**Background**

A small maker of laboratory infusion pumps sells through dealers, who also install and repair them. Its next pump needs a stepper-driven vertical linear stage that presses a syringe plunger down in fine, repeatable steps and draws back quickly for the next syringe. The pump often stands in a clean room.

**Goals**

- Stroke 45 mm, speed up to 25 mm/s.
- Plunger force 50 N in normal work, 150 N rated, 300 N peak. It pushes up on the moving side.
- Return to a position within 2 µm.
- Report the moving side's position independently of the motor, so that a dosing fault is caught.
- Report both ends of the stroke. A broken wire must read as "stop".
- Survive an overrun at full speed and peak thrust without metal striking metal.
- Stay in place against 50 N when the power fails.
- Last one million full strokes, out and back, at 150 N.
- Let a dealer exchange the motor and the position sensor with hand tools.

**Constraints**

- 200 stages a year, at a works cost of about 1,100 euros each.
- At most 175 mm wide, 55 mm deep and 215 mm high; at most 1.3 kg.
- Pump panel behind the stage: four M4 screws, put in from the front, 33 mm apart across and 40 mm in height. The panel is 50 mm wide and ends 6 mm above the upper screws. A side bracket takes four M2.5 screws on 12 x 51 mm.
- Customer tools on the moving face: three M4 threads at 20 mm pitch in a vertical row, and two 2.5 mm pin holes 72 mm apart.
- Supply 24 V, 20 W, and 5 V, 50 mA for sensors. The pump's cable ends in a 19-pole M16 plug, 3 A a pole, which carries everything.
- Particles shed by the moving parts are to be drawn off through a hose of 2.5 mm bore, at 0.3 bar below room pressure.

The designer's answer:

**What the plunger asks of the drive**

The plunger pushes up, so thrust runs from the foot through the carriage and nut into the screw, then up through its bearing into the frame. The sizing case is 300 N. One million strokes out and back are 90 km of travel.

**Fitting it into 55 mm of depth**

The motor is 42.3 mm square and sits in line above the screw. It may reach behind the pump's panel, which ends below it. With the guide in front of the screw, the thrust would have no sideways lever. The depth would then be 21 mm of motor, 10.5 mm of nut bracket, about 6 mm of wall, 10 mm of guide, 10 mm of carriage and 6 mm of foot, or about 64 mm. That is too deep.

The guide therefore goes beside the screw, 32.5 mm away, and the stage is 49 mm deep. The price is a couple. Two guide blocks 76 mm apart take 300 × 32.5 / 76 = 128 N sideways and, with the foot 25 mm in front of the screw, 300 × 25 / 76 = 99 N front to back. Size 9 blocks are rated at 1.86 kN. Crossed rollers would also do, but a stock profile rail serves the cost aim better. The blocks span 105 mm, and with stroke and overrun they need 155 mm of the 158 mm rail.

**One millimetre a turn**

A ground ball screw, 8 mm thick with 1 mm lead and a preloaded nut, gives 5 µm a full step and 0.31 µm a sixteenth step. Full speed is 1,500 rpm. At 90% efficiency 300 N needs 300 × 0.001 / (2π × 0.9) = 0.053 N m, and the NEMA 17 motor holds 0.23 N m.

A 2 mm lead would halve the motor's speed, but there is no brake. The motor's detent torque of about 0.012 N m holds 0.012 × 2π × 0.9⁻¹ / 0.001 = 84 N at 1 mm lead and only 42 N at 2 mm. The brief asks for 50 N, so the lead stays at 1 mm.

At 150 N the screw's 0.8 kN rating gives (800/150)³ = 152 million turns, against 90 million needed, before the nut's preload is counted. The motor is bought with driver and encoder in its head, which saves a box and its wiring.

**Holding the screw in an 8.5 mm bridge**

A single deep-groove bearing has axial play, which would go straight into the dose. Two 5 x 13 x 4 mm angular contact bearings, matched back to back, have none. They sit in a threaded sleeve that clamps their outer rings on a floor in the frame's bridge. A lock nut on the screw closes their preload. The screw's lower end runs free.

Tightened with 3 N m, the M18 sleeve clamps with about 3 / (0.2 × 0.018) = 0.83 kN, well over the peak thrust. The pair bears about 1.1 kN at rest. From standstill the motor could push 1.3 kN, so the driver's current is set for 300 N.

**Joining nut and carriage without forcing either**

If nut bracket and carriage were one piece, any error in depth between rail and screw would bend the screw. They are separate. The carriage floats 0.2 mm sideways on its screws and the bracket slides front to back in a notch, so the nut finds its own place before anything is tightened.

Two M4 screws then draw the bracket's tenon home with 4 kN each. The thrust acts 17 mm behind these screws and tries to twist the joint. With friction of 0.15 and a mean radius of about 5 mm, it holds 0.15 × 8,000 × 5 / 17 = 350 N, slightly less once direct shear is added. The tenon's flanks, with 0.05 mm of play, back it up.

**Running past the end**

A magnet in the carriage works two Hall switches 52.4 mm apart. They trip 0 to 1 mm past the stroke, and stopping takes another 0.43 mm. Their outputs conduct while the carriage is clear, so a broken core reads as a limit.

Polyurethane rings round the screw begin to touch at 1.5 mm. Moving parts at full speed store an estimated 54 mJ. With 300 N still driving, the upper ring of about 950 N/mm gives 0.8 mm and 740 N; metal meets after 1 mm. The lower ring, about 600 N/mm, gives 1.2 mm of its 3 mm.

**A second opinion on position**

The motor's encoder can't see a slipping coupling. A glass scale on the carriage could, at a cost that the aim doesn't allow. A conductive plastic potentiometer with 50 mm travel is enough to catch a fault. Its body is fixed, so no cable moves.

A sprung joint on the foot holds its rod. It floats 0.3 mm sideways each way, and 6.7 N of spring force keeps it seated along the axis.

**Drawing off particles**

Fully enclosing the screw would cost access to nut and coupling. Instead, a covered duct in the frame's back draws air from three mouths along the nut's way and two ports behind the carriage. A hollow post lifts the hose fitting so that its hose passes over the motor.

**Two hundred a year**

Casting tools would not pay back at this volume. Frame, motor plate, upright, carriage, bracket and foot are milled from aluminium 6061, which also keeps the mass down. Faces that must agree, such as the rail's seat and shoulder, are cut together. All but the foot are nickel-plated; the foot is left bare.

Small round pieces are turned from bar: aluminium for the bearing sleeve, joint base and joint sleeve, stainless steel for lock nut and suction post, brass for the joint's sliding parts. The duct cover is laser-cut from 0.5 mm stainless sheet and glued in.

**Cables, assembly and exchange**

The connector stands on the motor plate, left of the motor. Seven motor wires, three potentiometer wires and four switch cores use 14 of its 19 poles.

With the duct cover glued in, the rail goes on, then the bearings in their sleeve. The bracket is laid in the window and the screw with its nut comes up from below. Plate, motor and upright follow. The carriage is aligned and tightened at the top of the stroke, next to the bearings. Foot, potentiometer, plugs and cable clips come last.

To exchange the motor, the dealer takes the stage off the panel, pulls the plug and the hose that passes over the motor, loosens the coupling's lower hub through the rear window and removes four M3 screws. The potentiometer has four screws at its back, one set screw and a plug.

**Check against the brief**

- **Stroke and speed:** 45 mm is met. 25 mm/s at 300 N depends on the motor's torque at 1,500 rpm; to be tested.
- **Thrust:** 50 and 150 N are met: 150 N needs 0.027 N m of the 0.053 N m set, and under half the bracket's grip. 300 N is to be tested: the bracket's grip of about 340 N leaves a thin margin and rests on an assumed friction.
- **Repeatability, 2 µm:** to be tested.
- **Independent position, end signals, broken wire:** met.
- **Overrun:** to be tested. By calculation only 0.2 mm is left at the top, and that rests on the buffer's stiffness.
- **Power failure:** 84 N against 50 N, on an estimated detent torque; to be tested.
- **Life:** bearings and guide meet it by their ratings, with (1,100/150)³ = 394 million turns and at most 113 N on a block rated at 1.86 kN. The screw may bear 178 N for 90 million turns, preload included; its maker must confirm that. Potentiometer wear is to be tested.
- **Exchange with hand tools:** met, with the stage off its panel for the motor.
- **Size:** met as modelled, 157 x 49 x 195 mm with the sensor's leads, within 175 x 55 x 215 mm; to be checked with the extraction covers.
- **Mass:** about 1.1 kg by estimate, without the extraction covers; to be weighed with them.
- **Pump, bracket and tool holes, connector:** met.
- **Supply:** 24 V is met, and 5 V gives 21 mA of its 50 mA. 20 W isn't shown: the motor's 2 A peak would draw 48 W, so its supply current must be limited to 0.83 A, and full thrust at full speed tested with that.
- **Extraction:** not met. The windows are open, so only particles near the mouths are caught. Before release removable covers, not yet in the model that follows, must close in the screw, guide and sensor rod, folding where the foot and tool face travel, and a particle count must prove them. They add cost, need room at the rail's ends, and have to come off to reach the panel screws, nut, coupling or sensor.
- **Cost:** not costed; pieces and assembly must be priced against 1,100 euros before release. Stock rail, integrated motor, potentiometer and tool-free milling serve it.

Three weak spots remain. If friction at the tenon falls below 0.13, the peak thrust can twist it within its play, and the alignment must then be checked and the joint pinned. The 1.2 mm floor under the bearings sees up to 6 × 1,570 × 1.45 / (π × 14.8 × 1.2²) = 204 MPa if clamping and stop force add fully, against a yield of about 275 MPa; the overrun test must show that it stays flat. In the worst case the switches stop the carriage only 0.07 mm before the buffer; the 0.43 mm of stopping travel must still be measured at full speed.

design.py (build123d, millimetres) builds the pieces and their assembly, and ends with product, the parts list, where each made piece names the folder of its shop programs. Its other words: bodies: what moves as one, the first standing still; joins: how the copies of a body hold; joints: a tree, each at 0 in the pose drawn; flexible: thin and springy; couples: gears, screws, belts and cables; springs: their two ends; cables: drawn only; order: each copy with the way it comes from, and how far; show: about six seconds of the product at work; stands: false if it is held, hung or bolted down; mounted: what a wall, door or bench holds; part_of: the larger machine; carries: the load of its use; yearly: how many are made in a year; spec: the ratings, loads, sizes and flows of such a product; drives: what moves each axis; tools: tool points with their payload; unit: two parts of one bought reducer or screw. Part 1 of 2:

FILE: design.py
"""Vertical dosing stage: integrated stepper, ball screw 8 x 1, size 9 profile rail, potentiometer; 45 mm stroke."""
import math

from build123d import *


# The ways that a face or a screw's head can look
UP, DOWN, FRONT, BACK, RIGHT, LEFT = (0, 0, 0), (180, 0, 0), (90, 0, 0), (-90, 0, 0), (0, 90, 0), (0, -90, 0)
ON_BASE = (Align.CENTER, Align.CENTER, Align.MIN)

# Holes and screws, by ISO 261, ISO 273, ISO 4762, ISO 7380, DIN 7984 and ISO 7089
PITCH = {2: 0.4, 2.5: 0.45, 3: 0.5, 4: 0.7, 5: 0.8}
CLEARANCE = {2.5: 2.9, 3: 3.4, 4: 4.5}
COUNTERBORE = {2.5: 5, 3: 6, 4: 7.5}
CAP_HEAD = {2: (3.8, 1.5), 2.5: (4.5, 2), 3: (5.5, 2.5), 4: (7, 3)}  # head diameter, key
BUTTON_HEAD = {2.5: (4.7, 1.4, 1.5), 4: (7.6, 2.2, 2.5)}  # head diameter, height, key
LOW_HEAD_H, LOW_HEAD_KEY = 2, 2  # M3
WASHER_D, WASHER_BORE, WASHER_T = 9, 4.3, 0.8  # M4
LEAD_IN, SMALL_LEAD_IN, THREAD_LEAD_IN = 0.3, 0.2, 0.1
DRILL_POINT = 140
RUN_OUT = 3  # pitches of core hole under a blind thread
REAM_ROOM = 1  # drilled depth under a blind reamed hole
REAM_STOCK = 0.2  # on the diameter

# Axis
STROKE = 45
LOWEST = -1.5  # lower end of the stroke, from the drawn position
OVERTRAVEL = 1.5  # from each end of the stroke to its buffer
LEAD = 1
SPEED = 25

# Frame; its origin is on the screw's axis, at the underside
FRAME_HALF, FRAME_T, FRAME_H = 22, 22, 110
FRAME_FRONT, FRAME_BACK = -FRAME_T / 2, FRAME_T / 2
FRAME_RIGHT = 48
TOWER_H = 155
WINDOW_W = 22
WINDOW_SILL, BRIDGE_UNDER, BRIDGE_TOP = 10, 75, 83.5
RELIEF_R, RELIEF_X = 5, 8.5  # cutter reliefs in the windows' corners
RAIL_SEAT = -2
SHOULDER_H = 1.5  # datum for the rail
MOUNT_Z = 74.5  # middle of the mounting holes and of the edge holes
MOUNT_HOLES = [(x, MOUNT_Z + z) for x in (-16.5, 16.5) for z in (-20, 20)]
MOUNT_SINK = 12
EDGE_HOLES = [(y, MOUNT_Z + z) for y in (-6, 6) for z in (-25.5, 25.5)]
EDGE_THREAD = 5
NUT_PASSAGE = 18  # lets the ball nut in from below
SEAT_T, SEAT_BORE = 1.2, 11.2  # the bridge's floor, which the lower bearing's outer ring stands on
BRIDGE_THREAD, BRIDGE_CORE, BRIDGE_REAMED = 3.75, 4.9, 6.8  # depths, for the bearings' retainer
BACK_MID = (RAIL_SEAT + FRAME_BACK) / 2  # middle of the wall behind the rail
POST_SCREW, POST_DOWEL = (-16.5, 0), (-16.5, 6.5)
M4_THREAD = 7.5
DOWEL_D, DOWEL_L, DOWEL_SEAT = 3, 8, 5
DOWEL_TIGHT, DOWEL_SLIP = DOWEL_D - 0.02, DOWEL_D + 0.02  # reamed, for a pin of m6
DOWEL_SOCKET = DOWEL_L - DOWEL_SEAT + 0.2  # in the piece that comes off
DOWEL_SLOT = 4  # the tower places the motor plate along x, and the dowel in this slot only across
TOWER_GRIP = 9.5  # under the head of the screw that draws the plate to the tower
UPRIGHT_SCREWS, UPRIGHT_DOWELS = (74, 92), (65, 100)

# Extraction: a covered duct in the frame's back draws air from beside the ball screw and from behind the carriage
SUCTION_X = 39.5
SUCTION_THREAD, SUCTION_DEPTH, SUCTION_LINK_D = 9.5, 20, 2.5
DUCT_X, DUCT_TOP, DUCT_W, DUCT_DEPTH = 26.5, 137.5, 3, 3.2
WINDOW_PORTS = (25, 43, 61)  # mouths along the nut's way, 10 from the screw
RAIL_PORTS, RAIL_PORT_D = (55, 95), 1.5  # the carriage covers them over the whole stroke
DUCT_COVER_W, DUCT_COVER_T, DUCT_COVER_R, DUCT_COVER_PLAY = 6, 0.5, 2.8, 0.3
DUCT_COVER_END, DUCT_RECESS = WINDOW_W / 2 + 0.3, DUCT_COVER_T + 0.1  # the cover lies under the mounting face

# Guide: miniature profile rail, size 9, with two standard blocks
RAIL_X = 32.5
RAIL_W, RAIL_H, RAIL_WAIST = 9, 6.5, 7.4
RAIL_OVERHANG = 3  # keeps the lower block's wiper on the rail while the buffer is squeezed
RAIL_PITCH, RAIL_END, RAIL_HOLE_D, RAIL_SINK = 20, 7.5, 3.5, 3.5
RAIL_HOLES = [RAIL_END + k * RAIL_PITCH for k in range(8)]
GUIDE_H, BLOCK_GAP = 10, 2
BLOCK_W, BLOCK_STEEL, BLOCK_L = 20, 18.9, 28.9
BLOCK_HOLES, BLOCK_THREAD = [(x, z) for x in (-7.5, 7.5) for z in (-5, 5)], 3
RETURN_TUBES, RETURN_TUBE_D = [(-7.5, -4.1), (7.5, -4.1)], 2.6
BLOCKS = (-38, 38)  # from the carriage's middle

# Carriage; its origin is over the rail's centre line, on its back, at half height
CARRIAGE_AT = (RAIL_X, RAIL_SEAT - GUIDE_H, 54)
CARRIAGE_T, CARRIAGE_L = 10, 106
CARRIAGE_LEFT, CARRIAGE_RIGHT, CARRIAGE_HEEL = -10, 20.5, -21.9
STEP_Z, STEP_R = -5, 5
CARRIAGE_SCREWS = [(x, block + z) for block in BLOCKS for x, z in BLOCK_HOLES]
CARRIAGE_SINK_D, CARRIAGE_SINK = 6.5, 2.5  # low heads; the tips stay 0.5 off the floor of the blocks' holes
TOOL_HOLES = (-20, 0, 20)  # M4, for the customer
PIN_HOLES, PIN_HOLE_D = (-36, 36), 2.5
MAGNET_AT, MAGNET_D, MAGNET_H = (18, 16), 3, 2
GLUE_GAP = 0.1
CARRIAGE_FACE = CARRIAGE_AT[1] - CARRIAGE_T
CARRIAGE_BOTTOM = CARRIAGE_AT[2] - CARRIAGE_L / 2

# Nut bracket; its origin is on the screw's axis, at the underside
BRACKET_Z, BRACKET_H, BRACKET_HALF = 16.4, 12.2, 10.5
BRACKET_HEEL = 6.9  # it is deeper in front of the frame than in the window
BRACKET_FRONT = CARRIAGE_FACE + 0.2  # stays clear of the foot when it is aligned
BRACKET_SCREW_Y, BRACKET_SCREWS, BRACKET_SINK = -17, (-1.9, 7.3), 5
BRACKET_THREAD = 7
# A tenon is drawn home in a notch of the carriage: its end grips the thrust and its twist, and its flanks, which are masked for plating, back it up.
TENON_W, TENON_L, TENON_PLAY = 17, 3, 0.05  # only its end seats, and it slides along y
TENON_Z, TENON_END = sum(BRACKET_SCREWS) / 2, BRACKET_HALF + TENON_L
NOTCH_X, NOTCH_Z = TENON_END - RAIL_X, BRACKET_Z + TENON_Z - CARRIAGE_AT[2]  # on the carriage

# Buffer rings round the screw, of about 950 and 600 N/mm. At full speed and peak thrust the drive (54 mJ, 300 N)
# squeezes them by 0.8 and 1.2 with 750 N at most; metal would meet after 1 at the top and 3 at the bottom.
BUFFER_T, UPPER_BUFFER, LOWER_BUFFER = 3, (16.5, 10), (21, 18)  # outside, bore
BUFFER_SINK_D = UPPER_BUFFER[0] + 0.5
BUFFER_SINK = round(BRACKET_Z + BRACKET_H + BUFFER_T + LOWEST + STROKE + OVERTRAVEL - BRIDGE_UNDER, 2)

# Ball screw 8 x 1, right hand, with a cylindrical nut and connecting thread M16 x 1; its track and balls are left out
SCREW_D, SCREW_END = 8, 5
NUT_D, NUT_PITCH, NUT_THREAD = 16, 1, BRACKET_H - BUFFER_SINK  # its end carries the upper buffer
NUT_COLLAR_D, NUT_COLLAR, NUT_PIN_HOLES = 17.5, 5, (-6.5, 6.5)
JOURNAL_D, JOURNAL_PITCH, DRIVE_END_D, DRIVE_END_L = 5, 0.5, 4, 5.5

# Fixed bearing: two angular contact bearings 719/5, sold matched back to back; the lock nut closes their preload gap.
# Along the axis they bear 1.1 kN at rest, and last 4500 h at 150 N and 1500 rpm.
BEARING_D, BEARING_W = 13, 4
INNER_RING_D, OUTER_RING_BORE, BALL_CIRCLE, BALL_D, SHIELD_T = 7.2, 10.8, 9, 2.2, 0.2
BEARING_LOW = BRIDGE_UNDER + SEAT_T
BEARING_HIGH = BEARING_LOW + 2 * BEARING_W
LOCK_NUT_D, LOCK_NUT_H, LOCK_NUT_NOSE = 9.5, 2.8, 0.4  # 5.6 turns of thread fit under the coupling, and bear 4 kN
LOCK_SLOT_W, LOCK_SLOT_DEPTH = 1.5, 0.7

# Bearing retainer: a sleeve that holds the pair, and clamps its outer rings on the bridge's floor; its origin is on the upper ring
RETAINER_D, RETAINER_TOP = 16.5, LOCK_NUT_H
RETAINER_L, RETAINER_BORE, RETAINER_SEAT = 2 * BEARING_W - 0.7, 11, BEARING_D - 0.01  # a light push fit; the nose ends short of the reamed depth
RETAINER_PILOT, RETAINER_PLAY = 15, 0.02  # in a bore of H7
RETAINER_THREAD_D, RETAINER_PITCH, RETAINER_THREAD = 18, 0.75, (-3.3, -0.8)  # it ends short of the tap's run-out
RETAINER_SLOT_W, RETAINER_SLOT_DEPTH = 2.5, 1.2  # for a key; 3 N m clamp the rings with about 0.8 kN

# Slit coupling with clamp hubs
COUPLING_Z, COUPLING_D, COUPLING_L = 87.6, 16.5, 25
COUPLING_HUB, SLIT_PITCH, SLIT_W, SLITS = 4.5, 3.1, 0.6, 6
HUB_SCREW_AT = 5  # from the axis

# Motor plate; its origin is on the screw's axis, at the underside
PLATE_LEFT, PLATE_W, PLATE_T, PLATE_CORNER = -82, 42, 8, 3
CABLE_HOLE_X, CABLE_HOLE_D = -38.5, 10
CONNECTOR_X = -66
CONNECTOR_HOLE, CONNECTOR_SINK_D, CONNECTOR_SINK = 18.2, 27, 4.5
CUT_OUT_FLAT, CUT_OUT_R = 8.1, 2.2  # from the axis; the flat clocks the connector and takes its plug's torque
MOTOR_SCREW_SINK, POST_SCREW_SINK = 3.3, 4.4
GROMMET_HOLE, GROMMET_BORE, GROMMET_D, GROMMET_T = 6, 4, 9, 1.5  # it sits in a web deep in the wires' hole

# Motor: NEMA 17 flange, driver and encoder in its head; the origin is on the flange's face
MOTOR_Z = FRAME_H + PLATE_T
MOTOR_SQ, MOTOR_PILOT, MOTOR_PILOT_H = 42.3, 22, 2
MOTOR_HOLES, MOTOR_THREAD = [(x, y) for x in (-15.5, 15.5) for y in (-15.5, 15.5)], 4.5
SHAFT_D, SHAFT_L, SHAFT_FLAT = 5, 24, 4.5
FLANGE_TOP, STATOR_TOP, HOUSING_TOP, COVER_TOP = 8.7, 27, 40.3, 55.5
FLANGE_CORNER, STATOR_CORNER = 4.3, 7
HEAD_LEFT, HEAD_WALL = -33.5, 1.5
EAR_X, EAR_R, EAR_TOP, SCREW_SEAT = -32.5, 4.5, 53.3, 52.6
EAR_Y = MOTOR_SQ / 2 - EAR_R
COVER_RIB, COVER_PAD, SCREW_SEAT_D = 1.4, 0.9, 6.4
RAMP_BLEND, EDGE_BLEND, HEAD_RECESS = 3, 0.6, 1
COVER_DIMPLES = {7: [(0, 0)], 1.8: [(0, -9.5), (0, 9.5)], 3: [(-15, 0)]}  # by diameter
TERMINAL_W, TERMINAL_Z, TERMINAL_H, TERMINAL_L = 19.6, 42, 8.6, 9
TERMINAL_PINS, TERMINAL_KEYWAYS = [2.54 * k for k in range(-3, 4)], (-7.9, 7.9)
TERMINAL_FACE, TERMINAL_MID = HEAD_LEFT - 0.3, TERMINAL_Z + TERMINAL_H / 2
TERMINAL_MOUTH, TERMINAL_DEPTH, TERMINAL_PIN = (18, 4.2), 4, 0.8
PLUG_L, PLUG_PLAY, PLUG_GRIP = 7, 0.2, 0.04  # the harness's plug
ROTOR_D, WINDING_D, POLES, POLE_W = 22, 36, 8, 4
MOTOR_BEARING_D, MOTOR_BEARING_W = 16, 5
ENCODER_Z, ENCODER_D = 46, 20
DRIVER_CHIP, ENCODER_READER, CAPACITORS = (-15.5, -10.5), (10, 0), [(-18, 13), (-9, 14)]  # on the driver board

# Upright; its origin is at its lower left corner, in the plane of the potentiometer's seat
UPRIGHT_AT = (FRAME_RIGHT, RAIL_SEAT, 52)
UPRIGHT_T, UPRIGHT_H = FRAME_BACK - RAIL_SEAT, 131.5
UPRIGHT_W, LEG_W, LEG_H, LEG_R = 27, 12, 56, 7
RIB_W, RIB_T, RIB_H, RIB_CHAMFER = 7, 6.5, 102, 0.8
UPRIGHT_GRIP = 5.5
POT_SCREW_GRIP = 7
CHANNEL_W, CHANNEL_DEPTH, CHANNEL_END = 6, 8, 64  # way of the potentiometer's leads
MOUTH_W, MOUTH_H, MOUTH_R = 13, 8, 2.5
BAY_Z, BAY_L = 100, 24  # room for the potentiometer's plug, as wide as the mouth
RELIEF_WIDTH, RELIEF_DEPTH, BOARD_LAND = 4.5, 1, 6.5  # air under the limit board's vias; it bears only on its bare rims and round its screws

# Limit board; its origin is on its underside, midway between the Hall switches
BOARD_AT = (FRAME_RIGHT + RIB_W / 2, RAIL_SEAT - RIB_T, CARRIAGE_AT[2] + MAGNET_AT[1] + LOWEST + STROKE / 2)
BOARD_W, BOARD_T, BOARD_TOP = 6.6, 1, 30
BOARD_BOTTOM = -50
BOARD_SCREWS, BOARD_HOLE, BOARD_THREAD = (-34, 18), 2.7, 6
# With the board's play a switch trips 0 to 1 past the stroke's end; 10 ms of delay and braking from full speed take 0.43 more, short of the buffer.
SWITCH_REACH, SWITCH_AFTER = 3.2, 0.5  # it trips 3.2 +-0.4 before the magnet is over it
SWITCH_Y = STROKE / 2 + SWITCH_AFTER + SWITCH_REACH
BOARD_SOCKET, SOCKET_SIZE, SOCKET_FLOOR, BOARD_PLUG = -44.5, (2.9, 6, 4.25), 1.3, (2.1, 5, 5)  # JST SH, four ways
BOARD_RELIEFS = [(BOARD_SCREWS[0] + BOARD_LAND / 2, BOARD_SCREWS[1] - BOARD_LAND / 2), (BOARD_SCREWS[1] + BOARD_LAND / 2, BOARD_TOP)]

# Potentiometer; its origin is at the middle of its lower end
POT_SQ, POT_L = 18, 78
POT_AT = (FRAME_RIGHT + RIB_W + POT_SQ / 2, RAIL_SEAT - POT_SQ / 2, 106.5)
POT_HOLES = [(x, POT_L / 2 + z) for x in (-6.2, 6.2) for z in (-25.5, 25.5)]
POT_GROOVE_Y, POT_GROOVE_W, POT_GROOVE_DEPTH = -4.4, 2, 1
ROD_D, ROD_Y = 3, -2.5
LEADS, LEAD_D, LEAD_Y, LEAD_RISE, LEAD_BEND, LEAD_REACH = (-4, 0, 4), 2.8, 1.5, 6.3, 4, 13
POT_ROOM, POT_END_WALL, SLIDER_L = (8, 13), 4, 10
POT_SPARE = (POT_L - 2 * POT_END_WALL - SLIDER_L - STROKE) / 2  # the stroke lies in the middle of its travel
POT_SOCKET, POT_PLUG, POT_PLUG_IN, POT_PLUG_KEY = (7.3, 4.4, 9.6), (5.5, 3, 5), 3.2, (1, 0.4)  # in-line, three ways
POT_WAYS = (-1.25, 0, 1.25)
POT_SOCKET_AT = (POT_AT[0], FRAME_BACK - CHANNEL_DEPTH + POT_SOCKET[1] / 2, UPRIGHT_AT[2] + BAY_Z - POT_SOCKET[2] + POT_PLUG_IN)

# Foot; its origin is on the rail's centre line, at the lower edge of its back
FOOT_AT = (RAIL_X, CARRIAGE_FACE, CARRIAGE_BOTTOM)
FOOT_LEFT, FOOT_RIGHT, FOOT_T, FOOT_H = -20.5, 40.5, 6, 12
FOOT_SCREWS, FOOT_SINK = (-15.5, 14.5), 3.2
FOOT_THREAD = 6.5
FOOT_DOWELS, FOOT_DOWEL_Z = (-9, 8), 3.5
TAB_AT = (POT_AT[0] - RAIL_X, POT_AT[1] + ROD_Y - CARRIAGE_FACE)
TAB_MARGIN, TAB_H, TAB_CORNER, TAB_ROOT = 7.5, 9, 6, 3.2
TAB_LEFT, TAB_END = TAB_AT[0] - TAB_MARGIN, TAB_AT[1] + TAB_MARGIN

# Floating joint of the rod; heights from the top of the foot's tab
JOINT_AT = (POT_AT[0], POT_AT[1] + ROD_Y, CARRIAGE_BOTTOM + TAB_H)
BASE_D, BASE_H, NECK_D, NECK_FLATS, NECK_TOP = 15, 4, 11, 10, 10
BASE_STUD_D, BASE_STUD_L = 5, 7.5
SLEEVE_THREAD_D, SLEEVE_PITCH, BASE_TOP = 9, 0.75, 16  # five turns, which carry only the spring
RELIEF_W = 1.6  # thread reliefs
SPIGOT_D, SPIGOT_H = 4.8, 2  # seats of the spring
SLEEVE_D, SLEEVE_L = 13, 16.5
SLEEVE_GROOVE_Z, SLEEVE_GROOVE_W, SLEEVE_GROOVE_D = 13.7, 1, 12.2
SLEEVE_LIP, SLEEVE_HOLE, SLEEVE_THREAD = 2, 5.6, 7.5
LIP_Z = NECK_TOP + SLEEVE_L - SLEEVE_LIP
DISC_D, DISC_T, DISC_L = 7.6, 2, 5.5
DISC_SLOT_W, DISC_SLOT_DEPTH = 1, 0.8  # for a screwdriver, through the sleeve's mouth
HEAD_D, HEAD_H, HEAD_R = 8, 5, 2
STEM_D, STEM_L, STEM_THREAD_D, STEM_THREAD_L, STEM_RELIEF = 5, 2.5, 3, 4.5, 1
SOCKET_DEPTH, SET_SCREW_Z = 4, 2.3
SET_SCREW_D, SET_SCREW_L, SET_SCREW_TURN = 2, 2, -45
SPRING_D, SPRING_WIRE, SPRING_COILS, SPRING_FREE = 6.5, 0.7, 4, 9
SPRING_FITTED = LIP_Z - DISC_T - BASE_TOP
HEAD_Z = JOINT_AT[2] + LIP_Z + STEM_L
ROD_Z = HEAD_Z + HEAD_H - SOCKET_DEPTH

# Extraction port, M5
POST_D, POST_H, POST_FLATS, POST_FLAT_H = 8, 15, 7, 6
POST_STUD_L, POST_THREAD, POST_BORE = 8, 5.5, 2
ELBOW_FLATS, ELBOW_H, ELBOW_STUD_L = 7, 9.6, 4
BARB_Z, BARB_REACH, BARB_D, BARB_BORE = 7.8, 13.5, 3.6, 1.8

# Panel connector M16 x 0.75, 19 pins; its origin is under its flange
CONNECTOR_FLANGE_D, CONNECTOR_FLANGE = 20.5, 1.8
CONNECTOR_THREAD_D, CONNECTOR_THREAD_H, CONNECTOR_NOSE_D, CONNECTOR_H = 16, 5.4, 15, 10
CONNECTOR_BORE = 13.6
CONNECTOR_BODY_D, CONNECTOR_PITCH, CONNECTOR_BODY_L, CUP_L = 18, 0.75, 7, 2
CONNECTOR_FLAT = 8  # from the axis, opposite the key
RING_NUT_D, RING_NUT_H = 23, 3
PIN_RINGS = ((0, 1), (2.5, 6), (4.9, 12))  # radius, count
CONNECTOR_PINS = [(r * math.cos(2 * math.pi * k / n), r * math.sin(2 * math.pi * k / n)) for r, n in PIN_RINGS for k in range(n)]

# Nylon P-clips of the harness
CLIP_D, CLIP_W, CLIP_T, CLIP_HOLE, CLIP_HOLE_AT, CLIP_END = 4, 10, 1.2, 4.4, 10, 15
CLIP_THREAD, CLIP_CORE = 5.9, 7
CLIP_GRIP = 2 * CLIP_T + 0.02
CLIP_AXIS = CLIP_D / 2 + CLIP_T
RUN_Y, RUN_Z = FRAME_BACK + 1.6, FRAME_H - CLIP_AXIS  # the sensor cables run close under the plate, and leave the mounting face free
UPRIGHT_CLIP, PLATE_CLIP = (52, RUN_Z + CLIP_HOLE_AT), (-28.5, RUN_Y - CLIP_HOLE_AT)


def core(d):
    """Tap drill of a coarse thread."""
    return round(d - PITCH[d], 2)


def pilot(d):
    """Drill before a reamer."""
    return round(d - REAM_STOCK, 1)


def point(d):
    """Height of a drill's point."""
    return d / 2 / math.tan(math.radians(DRILL_POINT / 2))


def turned(profile):
    """A solid of revolution about z, from (radius, z) corners."""
    with BuildPart() as solid:
        with BuildSketch(Plane.XZ):
            with BuildLine():
                Polyline(*profile, close=True)
            make_face()
        revolve(axis=Axis.Z)
    return solid.part


def hole(d, depth, under=(), lead=LEAD_IN):
    """Cuts a hole with a lead-in at each place; under: the (radius, z) corners of what lies below it."""
    wall = [(d / 2 + lead, 0), (d / 2, -lead)] if lead else [(d / 2, 0)]
    corners = [(0, 0), *wall, (d / 2, -depth), *under]
    add(turned(corners + [(0, corners[-1][1])] * (corners[-1][0] > 0)), mode=Mode.SUBTRACT)


def tapped_hole(d, depth, drilled=None):
    drilled = drilled or depth + RUN_OUT * PITCH[d]
    hole(d, depth, [(core(d) / 2, -depth), (core(d) / 2, -drilled), (0, -drilled - point(core(d)))], lead=THREAD_LEAD_IN)


def reamed_hole(d, depth):
    hole(d, depth, [(pilot(d) / 2, -depth), (pilot(d) / 2, -depth - REAM_ROOM), (0, -depth - REAM_ROOM - point(pilot(d)))])


def clip_hole():
    """M4 with a flat floor, which leaves a wall under it in the plate."""
    hole(4, CLIP_THREAD, [(core(4) / 2, -CLIP_THREAD), (core(4) / 2, -CLIP_CORE)], lead=THREAD_LEAD_IN)


def counterbored_hole(d, sink, depth, sink_d=None, lead=LEAD_IN):
    hole(sink_d or COUNTERBORE[d], sink, [(CLEARANCE[d] / 2, -sink), (CLEARANCE[d] / 2, -depth)], lead)


def block(x, y, z, mode=Mode.ADD):
    """A box between two values of x, of y and of z."""
    with Locations((x[0], y[0], z[0])):
        Box(x[1] - x[0], y[1] - y[0], z[1] - z[0], align=Align.MIN, mode=mode)


def on(way, *places):
    """Places on a face that looks that way."""
    return Locations(*[Location(place, way) for place in places])


def duct_corners(width, end):
    """Outline (x, z, radius) of a band over the duct, with its three branches reaching to x = end."""
    h, r = width / 2, DUCT_COVER_R
    branches = [(x, z + dz, 0) for z in WINDOW_PORTS[::-1] for x, dz in ((DUCT_X - h, h), (end, h), (end, -h), (DUCT_X - h, -h))]
    return [*branches[:-1], (DUCT_X + h, WINDOW_PORTS[0] - h, r), (DUCT_X + h, DUCT_TOP - h, 0), (SUCTION_X + h, DUCT_TOP - h, r), (SUCTION_X + h, DUCT_TOP + h, r), (DUCT_X - h, DUCT_TOP + h, r)]


def duct_band(width, end):
    corners = duct_corners(width, end)
    with BuildSketch(mode=Mode.PRIVATE) as band:
        Polygon(*[corner[:2] for corner in corners], align=None)
        fillet([band.vertices().sort_by_distance((x, z, 0))[0] for x, z, r in corners if r], DUCT_COVER_R)
    return band.sketch


def make_frame():
    with BuildPart() as frame:
        with BuildSketch(Plane.XZ):
            Polygon((-FRAME_HALF, 0), (FRAME_RIGHT, 0), (FRAME_RIGHT, TOWER_H), (FRAME_HALF, TOWER_H), (FRAME_HALF, FRAME_H), (-FRAME_HALF, FRAME_H), align=None)
            for low, high in ((WINDOW_SILL, BRIDGE_UNDER), (BRIDGE_TOP, FRAME_H)):
                with Locations((0, low)):
                    Rectangle(WINDOW_W, high - low, align=(Align.CENTER, Align.MIN), mode=Mode.SUBTRACT)
            for z, way in ((WINDOW_SILL, 1), (BRIDGE_UNDER, -1), (BRIDGE_TOP, 1)):
                with Locations((0, z + way * RELIEF_R / 2)):  # the corners give way to the reliefs
                    Rectangle(WINDOW_W, RELIEF_R)
                with Locations((0, z + way * RELIEF_R)):
                    SlotCenterToCenter(2 * RELIEF_X, 2 * RELIEF_R, mode=Mode.SUBTRACT)
        extrude(amount=FRAME_T / 2, both=True)
        # rail channel, with the rail's shoulder
        block((FRAME_HALF, FRAME_RIGHT), (FRAME_FRONT, RAIL_SEAT - SHOULDER_H), (0, TOWER_H), Mode.SUBTRACT)
        block((RAIL_X - RAIL_W / 2, FRAME_RIGHT), (FRAME_FRONT, RAIL_SEAT), (0, TOWER_H), Mode.SUBTRACT)
        with on(FRONT, *[(RAIL_X, RAIL_SEAT, z) for z in RAIL_HOLES]):
            hole(3, FRAME_BACK - RAIL_SEAT, lead=THREAD_LEAD_IN)
        # holes for the host
        with on(FRONT, *[(x, FRAME_FRONT, z) for x, z in MOUNT_HOLES]):
            counterbored_hole(4, MOUNT_SINK, FRAME_T)
        with on(LEFT, *[(-FRAME_HALF, y, z) for y, z in EDGE_HOLES]):
            tapped_hole(2.5, EDGE_THREAD)
        # thread, pilot bore and floor for the fixed bearing, and the ball nut's way in
        room = (RETAINER_THREAD_D - RETAINER_PITCH) / 2
        with on(UP, (0, 0, BRIDGE_TOP)):
            Cylinder(RETAINER_THREAD_D / 2 + THREAD_LEAD_IN, RELIEF_R, align=ON_BASE, mode=Mode.SUBTRACT)
            hole(RETAINER_THREAD_D, BRIDGE_THREAD, [(room, -BRIDGE_THREAD), (room, -BRIDGE_CORE)], lead=THREAD_LEAD_IN)
            hole(pilot(RETAINER_PILOT), BRIDGE_TOP - BEARING_LOW, lead=0)
        with on(UP, (0, 0, BRIDGE_TOP - BRIDGE_CORE)):
            hole(RETAINER_PILOT, BRIDGE_REAMED - BRIDGE_CORE)
        with on(UP, (0, 0, BEARING_LOW)):
            hole(SEAT_BORE, SEAT_T, lead=0)
        with on(DOWN, (0, 0, 0)):
            hole(NUT_PASSAGE, WINDOW_SILL + RELIEF_R)
        # fastening of the motor plate
        with on(UP, (*POST_SCREW, FRAME_H)):
            tapped_hole(4, M4_THREAD)
        with on(UP, (*POST_DOWEL, FRAME_H)):
            reamed_hole(DOWEL_TIGHT, DOWEL_SEAT)
        with on(RIGHT, (FRAME_RIGHT, BACK_MID, FRAME_H + PLATE_T / 2)):
            counterbored_hole(4, FRAME_RIGHT - FRAME_HALF - TOWER_GRIP, FRAME_RIGHT - FRAME_HALF)
        # fastening of the upright
        with on(RIGHT, *[(FRAME_RIGHT, BACK_MID, z) for z in UPRIGHT_SCREWS]):
            tapped_hole(4, M4_THREAD)
        with on(RIGHT, *[(FRAME_RIGHT, BACK_MID, z) for z in UPRIGHT_DOWELS]):
            reamed_hole(DOWEL_TIGHT, DOWEL_SEAT)
        # extraction: the duct and the recess of its cover, the ports behind the carriage, and the bore to the top of the tower
        back = Plane.XZ.offset(-FRAME_BACK)
        extrude(back * duct_band(DUCT_COVER_W + DUCT_COVER_PLAY, 0), amount=DUCT_RECESS, dir=(0, -1, 0), mode=Mode.SUBTRACT)
        with BuildSketch(back) as duct:
            with Locations((DUCT_X, (WINDOW_PORTS[0] + DUCT_TOP) / 2)):
                SlotCenterToCenter(DUCT_TOP - WINDOW_PORTS[0], DUCT_W, rotation=90)
            for x, z in ((SUCTION_X, DUCT_TOP), *[(0, z) for z in WINDOW_PORTS]):
                with Locations(((x + DUCT_X) / 2, z)):
                    SlotCenterToCenter(abs(x - DUCT_X), DUCT_W)
        extrude(duct.sketch, amount=DUCT_DEPTH, mode=Mode.SUBTRACT)
        with on(BACK, *[(DUCT_X, FRAME_BACK, z) for z in RAIL_PORTS]):
            hole(RAIL_PORT_D, FRAME_T, lead=0)
        with on(BACK, (SUCTION_X, FRAME_BACK - DUCT_DEPTH, DUCT_TOP)):
            hole(SUCTION_LINK_D, FRAME_BACK - DUCT_DEPTH - BACK_MID, lead=0)
        with on(UP, (SUCTION_X, BACK_MID, TOWER_H)):
            tapped_hole(5, SUCTION_THREAD, SUCTION_DEPTH)
    return frame.part


def make_duct_cover():
    with BuildPart() as cover:
        extrude(duct_band(DUCT_COVER_W, DUCT_COVER_END), amount=DUCT_COVER_T, dir=(0, 0, 1))
    return cover.part


def make_motor_plate():
    with BuildPart() as plate:
        block((PLATE_LEFT, FRAME_HALF), (-PLATE_W / 2, PLATE_W / 2), (0, PLATE_T))
        chamfer(plate.edges().filter_by(Axis.Z), PLATE_CORNER)
        with BuildSketch() as cut_out:  # for the connector
            with Locations((CONNECTOR_X, 0)):
                Circle(CONNECTOR_HOLE / 2)
            with Locations((CONNECTOR_X - CUT_OUT_FLAT, 0)):
                Rectangle(CONNECTOR_HOLE, CONNECTOR_HOLE, align=(Align.MAX, Align.CENTER), mode=Mode.SUBTRACT)
            fillet(cut_out.vertices().group_by(Axis.X)[0], CUT_OUT_R)
        extrude(amount=PLATE_T, mode=Mode.SUBTRACT)
        chamfer(plate.faces().sort_by(Axis.Z)[-1].inner_wires()[0].edges(), LEAD_IN)
        with BuildSketch():  # for the dowel
            with Locations(POST_DOWEL):
                SlotOverall(DOWEL_SLOT, DOWEL_SLIP)
        extrude(amount=DOWEL_SOCKET, mode=Mode.SUBTRACT)
        chamfer(plate.faces().sort_by(Axis.Z)[0].inner_wires().sort_by(Axis.X)[-1].edges(), LEAD_IN)
        for x, d, depth in ((0, MOTOR_PILOT, PLATE_T), (CABLE_HOLE_X, CABLE_HOLE_D, PLATE_T - 2 * GROMMET_T)):  # NEMA 17 pilot H7, wires
            with on(UP, (x, 0, PLATE_T)):
                hole(d, depth)
        with on(DOWN, (CABLE_HOLE_X, 0, 0)):
            hole(CABLE_HOLE_D, GROMMET_T, [(GROMMET_HOLE / 2, -GROMMET_T), (GROMMET_HOLE / 2, -PLATE_T)])
        with on(DOWN, (CONNECTOR_X, 0, 0)):
            hole(CONNECTOR_SINK_D, CONNECTOR_SINK)
        with on(DOWN, *[(x, y, 0) for x, y in MOTOR_HOLES]):
            counterbored_hole(3, MOTOR_SCREW_SINK, PLATE_T)
        with on(UP, (*POST_SCREW, PLATE_T)):
            counterbored_hole(4, POST_SCREW_SINK, PLATE_T)
        with on(RIGHT, (FRAME_HALF, BACK_MID, PLATE_T / 2)):
            tapped_hole(4, M4_THREAD)
        with on(DOWN, (*PLATE_CLIP, 0)):
            clip_hole()
    return plate.part


def make_carriage():
    top = CARRIAGE_L / 2
    with BuildPart() as carriage:
        with BuildSketch(Plane.XZ) as outline:
            Polygon((CARRIAGE_HEEL, -top), (CARRIAGE_RIGHT, -top), (CARRIAGE_RIGHT, top), (CARRIAGE_LEFT, top), (CARRIAGE_LEFT, STEP_Z), (CARRIAGE_HEEL, STEP_Z), align=None)
            fillet(outline.vertices().sort_by_distance((CARRIAGE_LEFT, STEP_Z, 0))[0], STEP_R)
        extrude(amount=CARRIAGE_T)
        block((CARRIAGE_HEEL, NOTCH_X), (-CARRIAGE_T, 0), (NOTCH_Z - TENON_W / 2, NOTCH_Z + TENON_W / 2), Mode.SUBTRACT)
        with on(FRONT, *[(x, -CARRIAGE_T, z) for x, z in CARRIAGE_SCREWS]):
            counterbored_hole(3, CARRIAGE_SINK, CARRIAGE_T, CARRIAGE_SINK_D, lead=0)
        with on(FRONT, *[(0, -CARRIAGE_T, z) for z in TOOL_HOLES]):
            hole(4, CARRIAGE_T, lead=THREAD_LEAD_IN)
        with on(FRONT, *[(0, -CARRIAGE_T, z) for z in PIN_HOLES]):
            hole(PIN_HOLE_D, CARRIAGE_T, lead=SMALL_LEAD_IN)
        with on(FRONT, *[(x, -CARRIAGE_T, FOOT_H / 2 - top) for x in FOOT_SCREWS]):
            tapped_hole(3, FOOT_THREAD)
        with on(FRONT, *[(x, -CARRIAGE_T, FOOT_DOWEL_Z - top) for x in FOOT_DOWELS]):
            reamed_hole(DOWEL_TIGHT, DOWEL_SEAT)
        with on(LEFT, *[(NOTCH_X, BRACKET_SCREW_Y - CARRIAGE_AT[1], BRACKET_Z + z - CARRIAGE_AT[2]) for z in BRACKET_SCREWS]):
            tapped_hole(4, BRACKET_THREAD)
        with on(BACK, (MAGNET_AT[0], 0, MAGNET_AT[1])):
            hole(MAGNET_D + GLUE_GAP, MAGNET_H, lead=SMALL_LEAD_IN)
    return carriage.part


def make_nut_bracket():
    nose, flank = (BRACKET_FRONT, CARRIAGE_AT[1]), (TENON_W - TENON_PLAY) / 2
    with BuildPart() as bracket:
        block((-BRACKET_HALF, BRACKET_HALF), (BRACKET_FRONT, BRACKET_HALF), (0, BRACKET_H))
        block((-BRACKET_HALF, BRACKET_HALF), nose, (-BRACKET_HEEL, 0))
        block((BRACKET_HALF, TENON_END), nose, (TENON_Z - flank, TENON_Z + flank))
        chamfer(bracket.edges().group_by(Axis.X)[-1], LEAD_IN)
        with on(DOWN, (0, 0, 0)):  # the ball nut's connecting thread
            hole(NUT_D, BRACKET_H, lead=THREAD_LEAD_IN)
        with on(UP, (0, 0, BRACKET_H)):
            hole(BUFFER_SINK_D, BUFFER_SINK, lead=SMALL_LEAD_IN)
        with on(LEFT, *[(-BRACKET_HALF, BRACKET_SCREW_Y, z) for z in BRACKET_SCREWS]):
            counterbored_hole(4, BRACKET_SINK, BRACKET_HALF + TENON_END)
    return bracket.part


def make_foot():
    with BuildPart() as foot:
        block((FOOT_LEFT, FOOT_RIGHT), (-FOOT_T, 0), (0, FOOT_H))
        with BuildSketch() as plan:  # tab that carries the rod's joint
            Polygon((FOOT_LEFT, -FOOT_T), (FOOT_RIGHT, -FOOT_T), (FOOT_RIGHT, TAB_END), (TAB_LEFT, TAB_END), (TAB_LEFT, 0), (FOOT_LEFT, 0), align=None)
            fillet(plan.vertices().group_by(Axis.Y)[-1], TAB_CORNER)
            fillet(plan.vertices().sort_by_distance((TAB_LEFT, 0, 0))[0], TAB_ROOT)
        extrude(amount=TAB_H)
        with on(FRONT, *[(x, -FOOT_T, FOOT_H / 2) for x in FOOT_SCREWS]):
            counterbored_hole(3, FOOT_SINK, FOOT_T, lead=0)
        with on(BACK, *[(x, 0, FOOT_DOWEL_Z) for x in FOOT_DOWELS]):
            reamed_hole(DOWEL_SLIP, DOWEL_SOCKET)
        with on(UP, (*TAB_AT, TAB_H)):
            hole(BASE_STUD_D, TAB_H, lead=THREAD_LEAD_IN)
    return foot.part


def make_upright():
    pot_x, pot_z = POT_AT[0] - UPRIGHT_AT[0], POT_AT[2] - UPRIGHT_AT[2]
    with BuildPart() as upright:
        with BuildSketch(Plane.XZ) as outline:
            Polygon((0, 0), (LEG_W, 0), (LEG_W, LEG_H), (UPRIGHT_W, LEG_H), (UPRIGHT_W, UPRIGHT_H), (0, UPRIGHT_H), align=None)
            fillet(outline.vertices().sort_by_distance((LEG_W, LEG_H, 0))[0], LEG_R)
        extrude(amount=-UPRIGHT_T)
        block((0, RIB_W), (-RIB_T, 0), (0, RIB_H))
        chamfer(upright.edges().filter_by(Axis.Z).group_by(Axis.Y)[0].sort_by(Axis.X)[0], RIB_CHAMFER)
        with BuildSketch(Plane.XZ.offset(-UPRIGHT_T)) as channel:
            with Locations((pot_x, (CHANNEL_END + UPRIGHT_H) / 2)):
                SlotOverall(UPRIGHT_H - CHANNEL_END, CHANNEL_W, rotation=90)
            with Locations((pot_x, UPRIGHT_H)):
                RectangleRounded(MOUTH_W, 2 * MOUTH_H, MOUTH_R)
            with Locations((pot_x, BAY_Z)):
                RectangleRounded(MOUTH_W, BAY_L, MOUTH_R)
        extrude(channel.sketch, amount=CHANNEL_DEPTH, mode=Mode.SUBTRACT)
        with BuildSketch(Plane.XZ.offset(RIB_T)) as reliefs:
            for low, high in BOARD_RELIEFS:
                with Locations((RIB_W / 2, BOARD_AT[2] - UPRIGHT_AT[2] + (low + high) / 2)):
                    SlotOverall(high - low, RELIEF_WIDTH, rotation=90)
        extrude(reliefs.sketch, amount=-RELIEF_DEPTH, mode=Mode.SUBTRACT)
        with on(BACK, *[(pot_x + x, UPRIGHT_T, pot_z + z) for x, z in POT_HOLES]):
            counterbored_hole(2.5, UPRIGHT_T - POT_SCREW_GRIP, UPRIGHT_T, lead=0)
        with on(FRONT, *[(RIB_W / 2, -RIB_T, BOARD_AT[2] + z - UPRIGHT_AT[2]) for z in BOARD_SCREWS]):
            tapped_hole(2.5, BOARD_THREAD)
        with on(RIGHT, *[(LEG_W, UPRIGHT_T / 2, z - UPRIGHT_AT[2]) for z in UPRIGHT_SCREWS]):
            counterbored_hole(4, LEG_W - UPRIGHT_GRIP, LEG_W)
        with on(LEFT, *[(0, UPRIGHT_T / 2, z - UPRIGHT_AT[2]) for z in UPRIGHT_DOWELS]):
            reamed_hole(DOWEL_SLIP, DOWEL_SOCKET)
        with on(BACK, (UPRIGHT_CLIP[0] - UPRIGHT_AT[0], UPRIGHT_T, UPRIGHT_CLIP[1] - UPRIGHT_AT[2])):
            clip_hole()
    return upright.part


def make_bearing_retainer():
    (low, high), nose, r = RETAINER_THREAD, (RETAINER_PILOT - RETAINER_PLAY) / 2, RETAINER_THREAD_D / 2
    start = 0.7 * RETAINER_PITCH
    with BuildPart() as retainer:
        add(turned([(0, -RETAINER_L), (nose - LEAD_IN, -RETAINER_L), (nose, LEAD_IN - RETAINER_L), (nose, low), (r - start, low), (r, low + start), (r, high),
                    (RETAINER_D / 2, high), (RETAINER_D / 2, RETAINER_TOP), (0, RETAINER_TOP)]))
        with on(DOWN, (0, 0, -RETAINER_L)):
            hole(RETAINER_SEAT, RETAINER_L, [(RETAINER_BORE / 2, -RETAINER_L), (RETAINER_BORE / 2, -RETAINER_L - RETAINER_TOP)])
        with Locations((0, 0, RETAINER_TOP)):
            Box(RETAINER_THREAD_D, RETAINER_SLOT_W, 2 * RETAINER_SLOT_DEPTH, mode=Mode.SUBTRACT)
    return retainer.part


def make_lock_nut():
    with BuildPart() as nut:
        with Locations((0, 0, LOCK_NUT_NOSE)):
            Cylinder(LOCK_NUT_D / 2, LOCK_NUT_H - LOCK_NUT_NOSE, align=ON_BASE)
        Cylinder(INNER_RING_D / 2, LOCK_NUT_NOSE, align=ON_BASE)  # bears on the inner ring only
        with on(DOWN, (0, 0, 0)):
            hole(JOURNAL_D, LOCK_NUT_H, lead=THREAD_LEAD_IN)
        with Locations((0, 0, LOCK_NUT_H)):
            Box(LOCK_NUT_D, LOCK_SLOT_W, 2 * LOCK_SLOT_DEPTH, mode=Mode.SUBTRACT)
    return nut.part


def stud_corners(d, length, pitch, relief):
    """Profile of a threaded stud under z = 0, from its tip to the shoulder."""
    root = d / 2 - 0.7 * pitch
    return [(0, -length), (root, -length), (d / 2, -length + 0.7 * pitch), (d / 2, -relief), (root, -relief), (root, 0)]


def flats(across, low, high):
    """Cuts two spanner flats that look along y."""
    for side in (-1, 1):
        block((-across, across), sorted((side * across / 2, side * across)), (low, high), Mode.SUBTRACT)


def make_suction_post():
    r = POST_D / 2
    with BuildPart() as post:
        add(turned([*stud_corners(5, POST_STUD_L, PITCH[5], RELIEF_W), (r, 0), (r, POST_H - LEAD_IN), (r - LEAD_IN, POST_H), (0, POST_H)]))
        with on(UP, (0, 0, POST_H)):
            tapped_hole(5, POST_THREAD)
            hole(POST_BORE, POST_H + POST_STUD_L, lead=0)
        flats(POST_FLATS, POST_H - POST_FLAT_H, POST_H)
    return post.part


def make_joint_base():
    thread = [(r, NECK_TOP - z) for r, z in stud_corners(SLEEVE_THREAD_D, BASE_TOP - NECK_TOP, SLEEVE_PITCH, RELIEF_W)[:0:-1]]
    with BuildPart() as base:
        add(turned([*stud_corners(BASE_STUD_D, BASE_STUD_L, PITCH[BASE_STUD_D], RELIEF_W), (BASE_D / 2, 0), (BASE_D / 2, BASE_H - LEAD_IN), (BASE_D / 2 - LEAD_IN, BASE_H),
                    (NECK_D / 2, BASE_H), (NECK_D / 2, NECK_TOP), *thread, (0, BASE_TOP)]))
        with Locations((0, 0, BASE_TOP)):
            Cylinder(SPIGOT_D / 2, SPIGOT_H, align=ON_BASE)
        chamfer(base.edges().group_by(Axis.Z)[-1], LEAD_IN)
        flats(NECK_FLATS, BASE_H, NECK_TOP)
    return base.part


def make_joint_sleeve():
    room = (SLEEVE_THREAD_D - SLEEVE_PITCH) / 2
    with BuildPart() as sleeve:
        Cylinder(SLEEVE_D / 2, SLEEVE_L, align=ON_BASE)
        chamfer(sleeve.edges().filter_by(GeomType.CIRCLE), LEAD_IN)
        with BuildSketch(Plane.XY.offset(SLEEVE_GROOVE_Z)):
            Circle(SLEEVE_D)
            Circle(SLEEVE_GROOVE_D / 2, mode=Mode.SUBTRACT)
        extrude(amount=SLEEVE_GROOVE_W, mode=Mode.SUBTRACT)
        with on(DOWN, (0, 0, 0)):
            hole(SLEEVE_THREAD_D, SLEEVE_THREAD, [(room, -SLEEVE_THREAD), (room, SLEEVE_LIP - SLEEVE_L)], lead=THREAD_LEAD_IN)
            hole(SLEEVE_HOLE, SLEEVE_L, lead=0)
    return sleeve.part


def make_joint_head():
    with BuildPart() as head:
        Cylinder(HEAD_D / 2, HEAD_H, align=ON_BASE)
        fillet(head.edges().group_by(Axis.Z)[-1], HEAD_R)
        with Locations((0, 0, -STEM_L)):
            add(turned([*stud_corners(STEM_THREAD_D, STEM_THREAD_L, PITCH[STEM_THREAD_D], STEM_RELIEF), (STEM_D / 2, 0), (STEM_D / 2, STEM_L), (0, STEM_L)]))
        with on(UP, (0, 0, HEAD_H)):
            reamed_hole(ROD_D, SOCKET_DEPTH)
        with on(FRONT, (0, -HEAD_D / 2, SET_SCREW_Z)):
            hole(SET_SCREW_D, HEAD_D / 2, lead=0)
    return head.part


def make_joint_disc():
    with BuildPart() as disc:
        with Locations((0, 0, -DISC_T)):
            Cylinder(DISC_D / 2, DISC_T, align=ON_BASE)
        with Locations((0, 0, -DISC_L)):
            Cylinder(SPIGOT_D / 2, DISC_L, align=ON_BASE)
        chamfer(disc.edges().group_by(Axis.Z)[0], LEAD_IN)
        with on(UP, (0, 0, 0)):
            hole(STEM_THREAD_D, DISC_L, lead=THREAD_LEAD_IN)
        with Locations((0, 0, -DISC_L)):
            Box(DISC_D, DISC_SLOT_W, 2 * DISC_SLOT_DEPTH, mode=Mode.SUBTRACT)
    return disc.part


def make_joint_spring():
    with BuildPart() as spring:
        with BuildSketch():
            Circle(SPRING_D / 2)
            Circle(SPRING_D / 2 - SPRING_WIRE, mode=Mode.SUBTRACT)
        extrude(amount=SPRING_FITTED)
    return spring.part


def make_limit_board():
    with BuildPart() as board:
        block((-BOARD_W / 2, BOARD_W / 2), (BOARD_BOTTOM, BOARD_TOP), (0, BOARD_T))
        with Locations(*[(0, y) for y in BOARD_SCREWS]):
            Hole(BOARD_HOLE / 2)
    return board.part


# Bought units and standard parts

def motor_length(low, high, corner):
    with BuildPart() as length:
        block((-MOTOR_SQ / 2, MOTOR_SQ / 2), (-MOTOR_SQ / 2, MOTOR_SQ / 2), (low, high))
        chamfer(length.edges().filter_by(Axis.Z), corner)
    return length.part


def make_motor_flange():
    with BuildPart() as flange:
        add(motor_length(0, FLANGE_TOP, FLANGE_CORNER))
        with Locations((0, 0, -MOTOR_PILOT_H)):
            Cylinder(MOTOR_PILOT / 2 - 0.02, MOTOR_PILOT_H, align=ON_BASE)
        with on(UP, (0, 0, FLANGE_TOP)):
            hole(WINDING_D, FLANGE_TOP - MOTOR_BEARING_W, lead=0)
            hole(MOTOR_BEARING_D, FLANGE_TOP, lead=0)
            Hole(SHAFT_D / 2 + 1)
        with on(DOWN, *[(x, y, 0) for x, y in MOTOR_HOLES]):
            hole(3, MOTOR_THREAD, lead=0)
    return flange.part


def make_motor_stator():
    with BuildPart() as stator:
        add(motor_length(FLANGE_TOP, STATOR_TOP, STATOR_CORNER))
        with BuildSketch(Plane.XY.offset(FLANGE_TOP)):
            Circle(WINDING_D / 2)
            with PolarLocations(WINDING_D / 2, POLES):
                Rectangle(WINDING_D - ROTOR_D, POLE_W, mode=Mode.SUBTRACT)
            Circle(ROTOR_D / 2 + 0.25)
        extrude(amount=STATOR_TOP - FLANGE_TOP, mode=Mode.SUBTRACT)
    return stator.part


def make_motor_winding():
    with BuildPart() as winding:
        with BuildSketch(Plane.XY.offset(FLANGE_TOP - 2.5)):
            Circle(WINDING_D / 2 - 0.5)
            Circle(ROTOR_D / 2 + 1.5, mode=Mode.SUBTRACT)
        extrude(amount=STATOR_TOP - FLANGE_TOP + 5)
        with Locations((0, 0, FLANGE_TOP)):
            with PolarLocations(WINDING_D / 2, POLES):
                Box(WINDING_D - ROTOR_D, POLE_W, STATOR_TOP - FLANGE_TOP, align=ON_BASE, mode=Mode.SUBTRACT)
    return winding.part


def make_motor_bearing():
    with BuildPart() as bearing:
        Cylinder(MOTOR_BEARING_D / 2, MOTOR_BEARING_W, align=ON_BASE)
        Hole(SHAFT_D / 2 + 0.02)
    return bearing.part


def make_motor_rotor():
    with BuildPart() as rotor:
        with Locations((0, 0, -SHAFT_L)):
            Cylinder(SHAFT_D / 2, SHAFT_L + ENCODER_Z, align=ON_BASE)
        chamfer(rotor.edges().group_by(Axis.Z)[0], LEAD_IN)
        block((SHAFT_FLAT - SHAFT_D / 2, SHAFT_D), (-SHAFT_D, SHAFT_D), (-SHAFT_L, -SHAFT_L + 15), Mode.SUBTRACT)
        with Locations((0, 0, FLANGE_TOP)):
            Cylinder(ROTOR_D / 2, STATOR_TOP - FLANGE_TOP, align=ON_BASE)
        for z in (MOTOR_BEARING_W + 0.05, STATOR_TOP - 0.05):  # collars between the bearings
            with Locations((0, 0, z)):
                Cylinder(SHAFT_D / 2 + 1.5, FLANGE_TOP - MOTOR_BEARING_W, align=ON_BASE)
        with Locations((0, 0, ENCODER_Z)):
            Cylinder(ENCODER_D / 2, 0.6, align=ON_BASE)
    return rotor.part

def make_motor_housing():
    half, floor = MOTOR_SQ / 2, STATOR_TOP + FLANGE_TOP - MOTOR_BEARING_W
    with BuildPart() as housing:
        block((HEAD_LEFT, half), (-half, half), (STATOR_TOP, HOUSING_TOP))
        fillet(housing.edges().filter_by(Axis.Z), 1)
        fillet(housing.edges().group_by(Axis.Z)[0].filter_by(Axis.Y).sort_by(Axis.X)[0], EDGE_BLEND)
        with BuildSketch(Plane.XZ):  # the wall under the terminal leans in between the bosses
            Polygon((HEAD_LEFT, STATOR_TOP), (HEAD_LEFT + HEAD_RECESS, STATOR_TOP), (HEAD_LEFT, HOUSING_TOP - 1), align=None)
        extrude(amount=TERMINAL_W / 2, both=True, mode=Mode.SUBTRACT)
        with Locations(*[(EAR_X, y, STATOR_TOP + 1) for y in (-EAR_Y, EAR_Y)]):  # tapering bosses of the cover's screws
            Cone(1, EAR_R - 0.05, HOUSING_TOP - STATOR_TOP - 1, align=ON_BASE)
        block((HEAD_LEFT + 5, half - 3), (3 - half, half - 3), (floor + MOTOR_BEARING_W + 1, HOUSING_TOP), Mode.SUBTRACT)
        with on(DOWN, (0, 0, STATOR_TOP)):
            hole(WINDING_D, floor - STATOR_TOP, lead=0)
            hole(MOTOR_BEARING_D, floor - STATOR_TOP + MOTOR_BEARING_W, lead=0)
            Hole(SHAFT_D / 2 + 1)
    return housing.part


def make_motor_driver_board():
    half = MOTOR_SQ / 2 - HEAD_WALL - 0.5
    with BuildPart() as board:
        block((HEAD_LEFT + HEAD_WALL + 0.5, half), (-half, half), (HOUSING_TOP, TERMINAL_Z))
        Hole(SHAFT_D / 2 + 1)
        with on(UP, (*DRIVER_CHIP, TERMINAL_Z)):
            Box(9, 9, 1.5, align=ON_BASE)
        with on(UP, (*ENCODER_READER, TERMINAL_Z)):
            Box(8, 8, ENCODER_Z - TERMINAL_Z - 0.8, align=ON_BASE)
        with on(UP, *[(x, y, TERMINAL_Z) for x, y in CAPACITORS]):
            Cylinder(3.2, 8, align=ON_BASE)
    return board.part


def make_motor_cover():
    half = MOTOR_SQ / 2
    ears = [(EAR_X, y) for y in (-EAR_Y, EAR_Y)]
    corners = [(x, y) for x, y in MOTOR_HOLES if x > 0]
    with BuildPart() as cover:
        with BuildSketch(Plane.XY.offset(HOUSING_TOP)):
            with Locations((HEAD_LEFT, 0)):
                Rectangle(half - HEAD_LEFT, MOTOR_SQ, align=(Align.MIN, Align.CENTER))
            with Locations(*[(HEAD_LEFT, y) for y in (-half, half)]):
                Rectangle(2 * (EAR_X - HEAD_LEFT), 2 * EAR_R, mode=Mode.SUBTRACT)
            with Locations(*ears):
                Circle(EAR_R)
        extrude(amount=COVER_TOP + COVER_RIB - HOUSING_TOP)
        with BuildSketch(Plane.XZ) as side:  # side view: the ribs ramp down to the ears and to the far end
            Polygon((EAR_X - EAR_R - 1, HOUSING_TOP), (half, HOUSING_TOP), (half - 1, EAR_TOP - 1), (half - 5, COVER_TOP + COVER_RIB), (EAR_X + 4, COVER_TOP + COVER_RIB),
                    (EAR_X + 0.5, EAR_TOP), (EAR_X - EAR_R - 1, EAR_TOP), align=None)
            fillet([v for v in side.vertices() if v.Y > HOUSING_TOP + 1 and v.X > EAR_X], RAMP_BLEND)
        extrude(amount=MOTOR_SQ, both=True, mode=Mode.INTERSECT)
        fillet(cover.edges().filter_by(Axis.X).group_by(Axis.Z)[-1], EDGE_BLEND)  # it runs on round the ears and down the far end
        block((HEAD_LEFT, half), (HEAD_WALL - half, half - HEAD_WALL), (COVER_TOP, COVER_TOP + COVER_RIB), Mode.SUBTRACT)
        with BuildSketch(Plane.XY.offset(EAR_TOP - 1)):  # raised pad over the encoder and the terminal
            Circle(half - 2.5)
            Rectangle(-HEAD_LEFT, 2 * (EAR_Y - EAR_R), align=(Align.MAX, Align.CENTER))
            Rectangle(-EAR_X - EAR_R, MOTOR_SQ - 5, align=(Align.MAX, Align.CENTER))
        pad = extrude(amount=COVER_TOP + COVER_PAD - EAR_TOP + 1, mode=Mode.PRIVATE)
        add(pad.fillet(EDGE_BLEND, pad.edges().group_by(Axis.Z)[-1]))
        with BuildSketch(Plane.XY.offset(SCREW_SEAT)):  # seats of the four screws
            with Locations(*ears, *corners):
                Circle(SCREW_SEAT_D / 2)
        extrude(amount=5, mode=Mode.SUBTRACT)
        block((HEAD_LEFT + HEAD_WALL, half - HEAD_WALL), (HEAD_WALL - half, half - HEAD_WALL), (HOUSING_TOP, EAR_TOP - 2), Mode.SUBTRACT)
        block((HEAD_LEFT - 1, HEAD_LEFT + 2), (-TERMINAL_W / 2, TERMINAL_W / 2), (TERMINAL_Z, TERMINAL_Z + TERMINAL_H), Mode.SUBTRACT)
        block((HEAD_LEFT - 1, HEAD_LEFT + 1), (-3.2, 3.2), (TERMINAL_Z + TERMINAL_H, EAR_TOP + 0.5), Mode.SUBTRACT)  # notch for the plug's latch
        for d, places in COVER_DIMPLES.items():
            with on(UP, *[(x, y, COVER_TOP + COVER_PAD) for x, y in places]):
                hole(d, 1.5, lead=0)
    return cover.part


def make_motor_cover_screw():
    with BuildPart() as screw:
        Cylinder(2.5, 1.8, align=ON_BASE)
        fillet(screw.edges().group_by(Axis.Z)[-1], 1)
        for turn in (0, 90):
            with Locations((0, 0, 1.8)):
                Box(2.6, 0.6, 2, rotation=(0, 0, turn), mode=Mode.SUBTRACT)
    return screw.part


def make_motor_terminal():
    face, floor, half, (w, h) = TERMINAL_FACE, TERMINAL_FACE + TERMINAL_DEPTH, TERMINAL_W / 2, TERMINAL_MOUTH
    with BuildPart() as terminal:
        block((face, face + TERMINAL_L), (-half, half), (TERMINAL_Z, TERMINAL_Z + TERMINAL_H))
        block((face, floor), (-w / 2, w / 2), (TERMINAL_MID - h / 2, TERMINAL_MID + h / 2), Mode.SUBTRACT)
        for y in TERMINAL_KEYWAYS:
            block((face, floor), (y - 0.5, y + 0.5), (TERMINAL_Z + 0.6, TERMINAL_MID), Mode.SUBTRACT)
        with on(LEFT, *[(floor, y, TERMINAL_MID) for y in TERMINAL_PINS]):
            Box(TERMINAL_PIN, TERMINAL_PIN, 3.2, align=ON_BASE)
    return terminal.part


def make_coupling():
    hub = COUPLING_HUB - SLIT_W / 2
    with BuildPart() as coupling:
        Cylinder(COUPLING_D / 2, COUPLING_L, align=ON_BASE)
        chamfer(coupling.edges().filter_by(GeomType.CIRCLE), LEAD_IN)
        with on(DOWN, (0, 0, 0)):
            hole(DRIVE_END_D, COUPLING_HUB, [(SHAFT_D / 2 + 0.5, -COUPLING_HUB), (SHAFT_D / 2 + 0.5, COUPLING_HUB - COUPLING_L)])
        with on(UP, (0, 0, COUPLING_L)):
            hole(SHAFT_D, COUPLING_HUB)
        for k in range(SLITS):  # each slit leaves two webs, a quarter turn from the last ones
            with BuildSketch(Plane.XY.offset(hub + k * SLIT_PITCH)):
                Circle(COUPLING_D)
                Rectangle(COUPLING_D - 3, 1.6, rotation=90 * (k % 2), mode=Mode.SUBTRACT)
            extrude(amount=SLIT_W, mode=Mode.SUBTRACT)
        for low in (0, COUPLING_L - hub):  # clamp slit and screw of each hub
            block((-SLIT_W / 2, SLIT_W / 2), (0, COUPLING_D), (low, low + hub), Mode.SUBTRACT)
            with on(RIGHT, (COUPLING_D / 2, HUB_SCREW_AT, low + hub / 2)):
                hole(3.9, COUPLING_D / 2 - 2, [(1, 2 - COUPLING_D / 2), (1, -COUPLING_D / 2 - 5)], lead=0)
    return coupling.part


def make_ball_screw():
    """The origin is on the shoulder that bears on the lower inner ring."""
    r, end, thread = SCREW_D / 2, SCREW_END - BEARING_LOW, BEARING_HIGH - BEARING_LOW + LOCK_NUT_H + 0.2
    with BuildPart() as screw:
        add(turned([(0, end), (r - 0.4, end), (r, end + 0.4), (r, -0.5), (INNER_RING_D / 2, -0.5), (INNER_RING_D / 2, 0), (JOURNAL_D / 2, 0),
                    (JOURNAL_D / 2, thread - LEAD_IN), (JOURNAL_D / 2 - LEAD_IN, thread), (DRIVE_END_D / 2, thread), (DRIVE_END_D / 2, thread + DRIVE_END_L), (0, thread + DRIVE_END_L)]))
        chamfer(screw.edges().group_by(Axis.Z)[-1], LEAD_IN)
        with BuildSketch(Plane.XY.offset(end)):  # socket to hold it by while the lock nut is tightened
            RegularPolygon(1.5, 6, major_radius=False)
        extrude(amount=3, mode=Mode.SUBTRACT)
    return screw.part
